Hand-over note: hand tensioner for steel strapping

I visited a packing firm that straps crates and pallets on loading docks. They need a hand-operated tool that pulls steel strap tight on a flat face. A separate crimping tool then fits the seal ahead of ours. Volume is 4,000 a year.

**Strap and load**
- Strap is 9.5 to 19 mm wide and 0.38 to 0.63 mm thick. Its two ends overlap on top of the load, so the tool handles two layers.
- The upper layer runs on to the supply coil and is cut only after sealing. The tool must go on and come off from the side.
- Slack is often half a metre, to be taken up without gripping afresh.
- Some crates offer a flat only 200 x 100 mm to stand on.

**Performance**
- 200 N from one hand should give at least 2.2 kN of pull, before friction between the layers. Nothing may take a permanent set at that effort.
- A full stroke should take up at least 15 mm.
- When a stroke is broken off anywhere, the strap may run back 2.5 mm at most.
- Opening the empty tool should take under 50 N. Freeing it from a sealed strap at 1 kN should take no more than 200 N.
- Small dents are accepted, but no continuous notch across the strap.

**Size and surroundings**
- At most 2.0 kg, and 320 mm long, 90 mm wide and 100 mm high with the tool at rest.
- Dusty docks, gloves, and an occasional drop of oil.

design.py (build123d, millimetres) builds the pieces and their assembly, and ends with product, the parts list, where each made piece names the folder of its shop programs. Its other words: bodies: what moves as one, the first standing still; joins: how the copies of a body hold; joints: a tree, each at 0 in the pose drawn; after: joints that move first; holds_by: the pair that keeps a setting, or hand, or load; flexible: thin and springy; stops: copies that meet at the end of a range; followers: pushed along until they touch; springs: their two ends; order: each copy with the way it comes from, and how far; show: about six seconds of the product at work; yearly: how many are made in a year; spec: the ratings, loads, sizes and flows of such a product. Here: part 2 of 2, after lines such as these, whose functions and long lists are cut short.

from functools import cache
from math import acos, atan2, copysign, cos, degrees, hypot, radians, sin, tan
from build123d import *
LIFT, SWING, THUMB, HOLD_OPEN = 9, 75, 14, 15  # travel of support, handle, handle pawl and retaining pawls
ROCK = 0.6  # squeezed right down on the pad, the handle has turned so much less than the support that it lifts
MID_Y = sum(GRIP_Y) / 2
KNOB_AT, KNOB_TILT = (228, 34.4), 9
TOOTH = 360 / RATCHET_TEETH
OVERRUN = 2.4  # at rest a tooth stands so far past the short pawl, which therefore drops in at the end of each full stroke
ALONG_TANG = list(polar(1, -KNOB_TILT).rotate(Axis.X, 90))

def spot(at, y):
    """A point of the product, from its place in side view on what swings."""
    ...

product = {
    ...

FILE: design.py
    "order": [
        {"put": ["Base-1"]},
        {"put": ["Guide pin-1", "Guide pin-2"], "from": [0, 1, 0], "travel": 15},
        {"put": ["Support spring-1"], "from": [0, 1, 0], "travel": 15},
        {"put": ["Feedwheel-1"], "from": [0, -1, 0], "travel": 40},
        {"put": ["Support-1"], "path": [[-50, 0, 12], [0, 0, 60]]},
        {"put": ["Support pin-1"], "from": [0, 1, 0], "travel": 45},
        {"group": "lever", "steps": [
            {"put": ["Handle-1"]},
            {"put": ["Knob-1"], "from": ALONG_TANG, "travel": 50},
            {"put": ["Roll pin-1"], "from": [0, -1, 0], "travel": 55},
            {"put": ["Label-1"], "from": [0, -1, 0], "travel": 20},
            {"group": "pawl", "steps": [{"put": ["Handle pawl-1"]}, {"put": ["Handle pawl spring-1"], "from": [0, 1, 0], "travel": 10}]},
            {"put": ["@pawl"], "from": [-1, 0, 0], "travel": 50},
            {"put": ["Handle pawl pin-1"], "from": [0, -1, 0], "travel": 25},
            {"put": ["Ratchet-1"], "from": [-0.8, 0, -0.6], "travel": 40},
        ]},
        {"put": ["@lever"], "from": [0, 0, 1], "travel": 70},
        {"group": "spindle", "steps": [
            {"put": ["Shaft-1"]},
            {"put": ["Bushing-1"], "from": [0, -1, 0], "travel": 20},
            {"put": ["End screw-1"], "from": [0, -1, 0], "travel": 20},
        ]},
        {"put": ["@spindle"], "from": [0, -1, 0], "travel": 80},
        {"put": ["Bearing-1"], "from": [0, -1, 0], "travel": 20},
        {"put": ["Clamp screw-1"], "from": [-1, 0, 0], "travel": 40},
        {"group": "long", "steps": [{"put": ["Long pawl-1"]}, {"put": ["Retaining pawl spring-2"], "from": [0, 1, 0], "travel": 10}]},
        {"put": ["@long"], "from": [-1, 0, 0], "travel": 25},
        {"group": "short", "steps": [{"put": ["Short pawl-1"]}, {"put": ["Retaining pawl spring-1"], "from": [0, -1, 0], "travel": 10}]},
        {"put": ["@short"], "from": [-1, 0, 0], "travel": 25},
        {"put": ["Retaining pawl pin-1"], "from": [0, 1, 0], "travel": 40},
        {"put": ["Clutch plug-1"], "from": [0, 0, -1], "travel": 12},
        {"put": ["Lock wire-1"], "from": [0, 0, -1], "travel": 12},
    ],
    "spec": {
        "size": [284, 77, 85], "grams": 1800,
        # 200 N on the knob is 2.6 kN at the wheel's rim, and about 2 kN in the strap after friction between its layers
        "loads": [{"joint": "pump", "newtons": 200}, {"joint": "feed", "newton_metres": 46}, {"on": "Knob-1", "newtons": 200, "way": [0, 0, -1], "at": spot(KNOB_AT, MID_Y)}],
    },
    "show": [
        {"move": {"lift": LIFT, "pump": ROCK}, "seconds": 0.8},
        {"move": {"lift": 0, "pump": 0}, "seconds": 0.6},
        {"move": {"pump": 4 * TOOTH + OVERRUN}, "seconds": 1},
        {"move": {"pump": 4 * TOOTH}, "seconds": 0.1},
        {"move": {"pump": 0, "feed": 4 * TOOTH}, "seconds": 1.3},
        {"move": {"pump": 4 * TOOTH + OVERRUN}, "seconds": 1},
        {"move": {"pump": 4 * TOOTH}, "seconds": 0.1},
        {"move": {"pump": 0, "feed": 8 * TOOTH}, "seconds": 1.3},
    ],
}
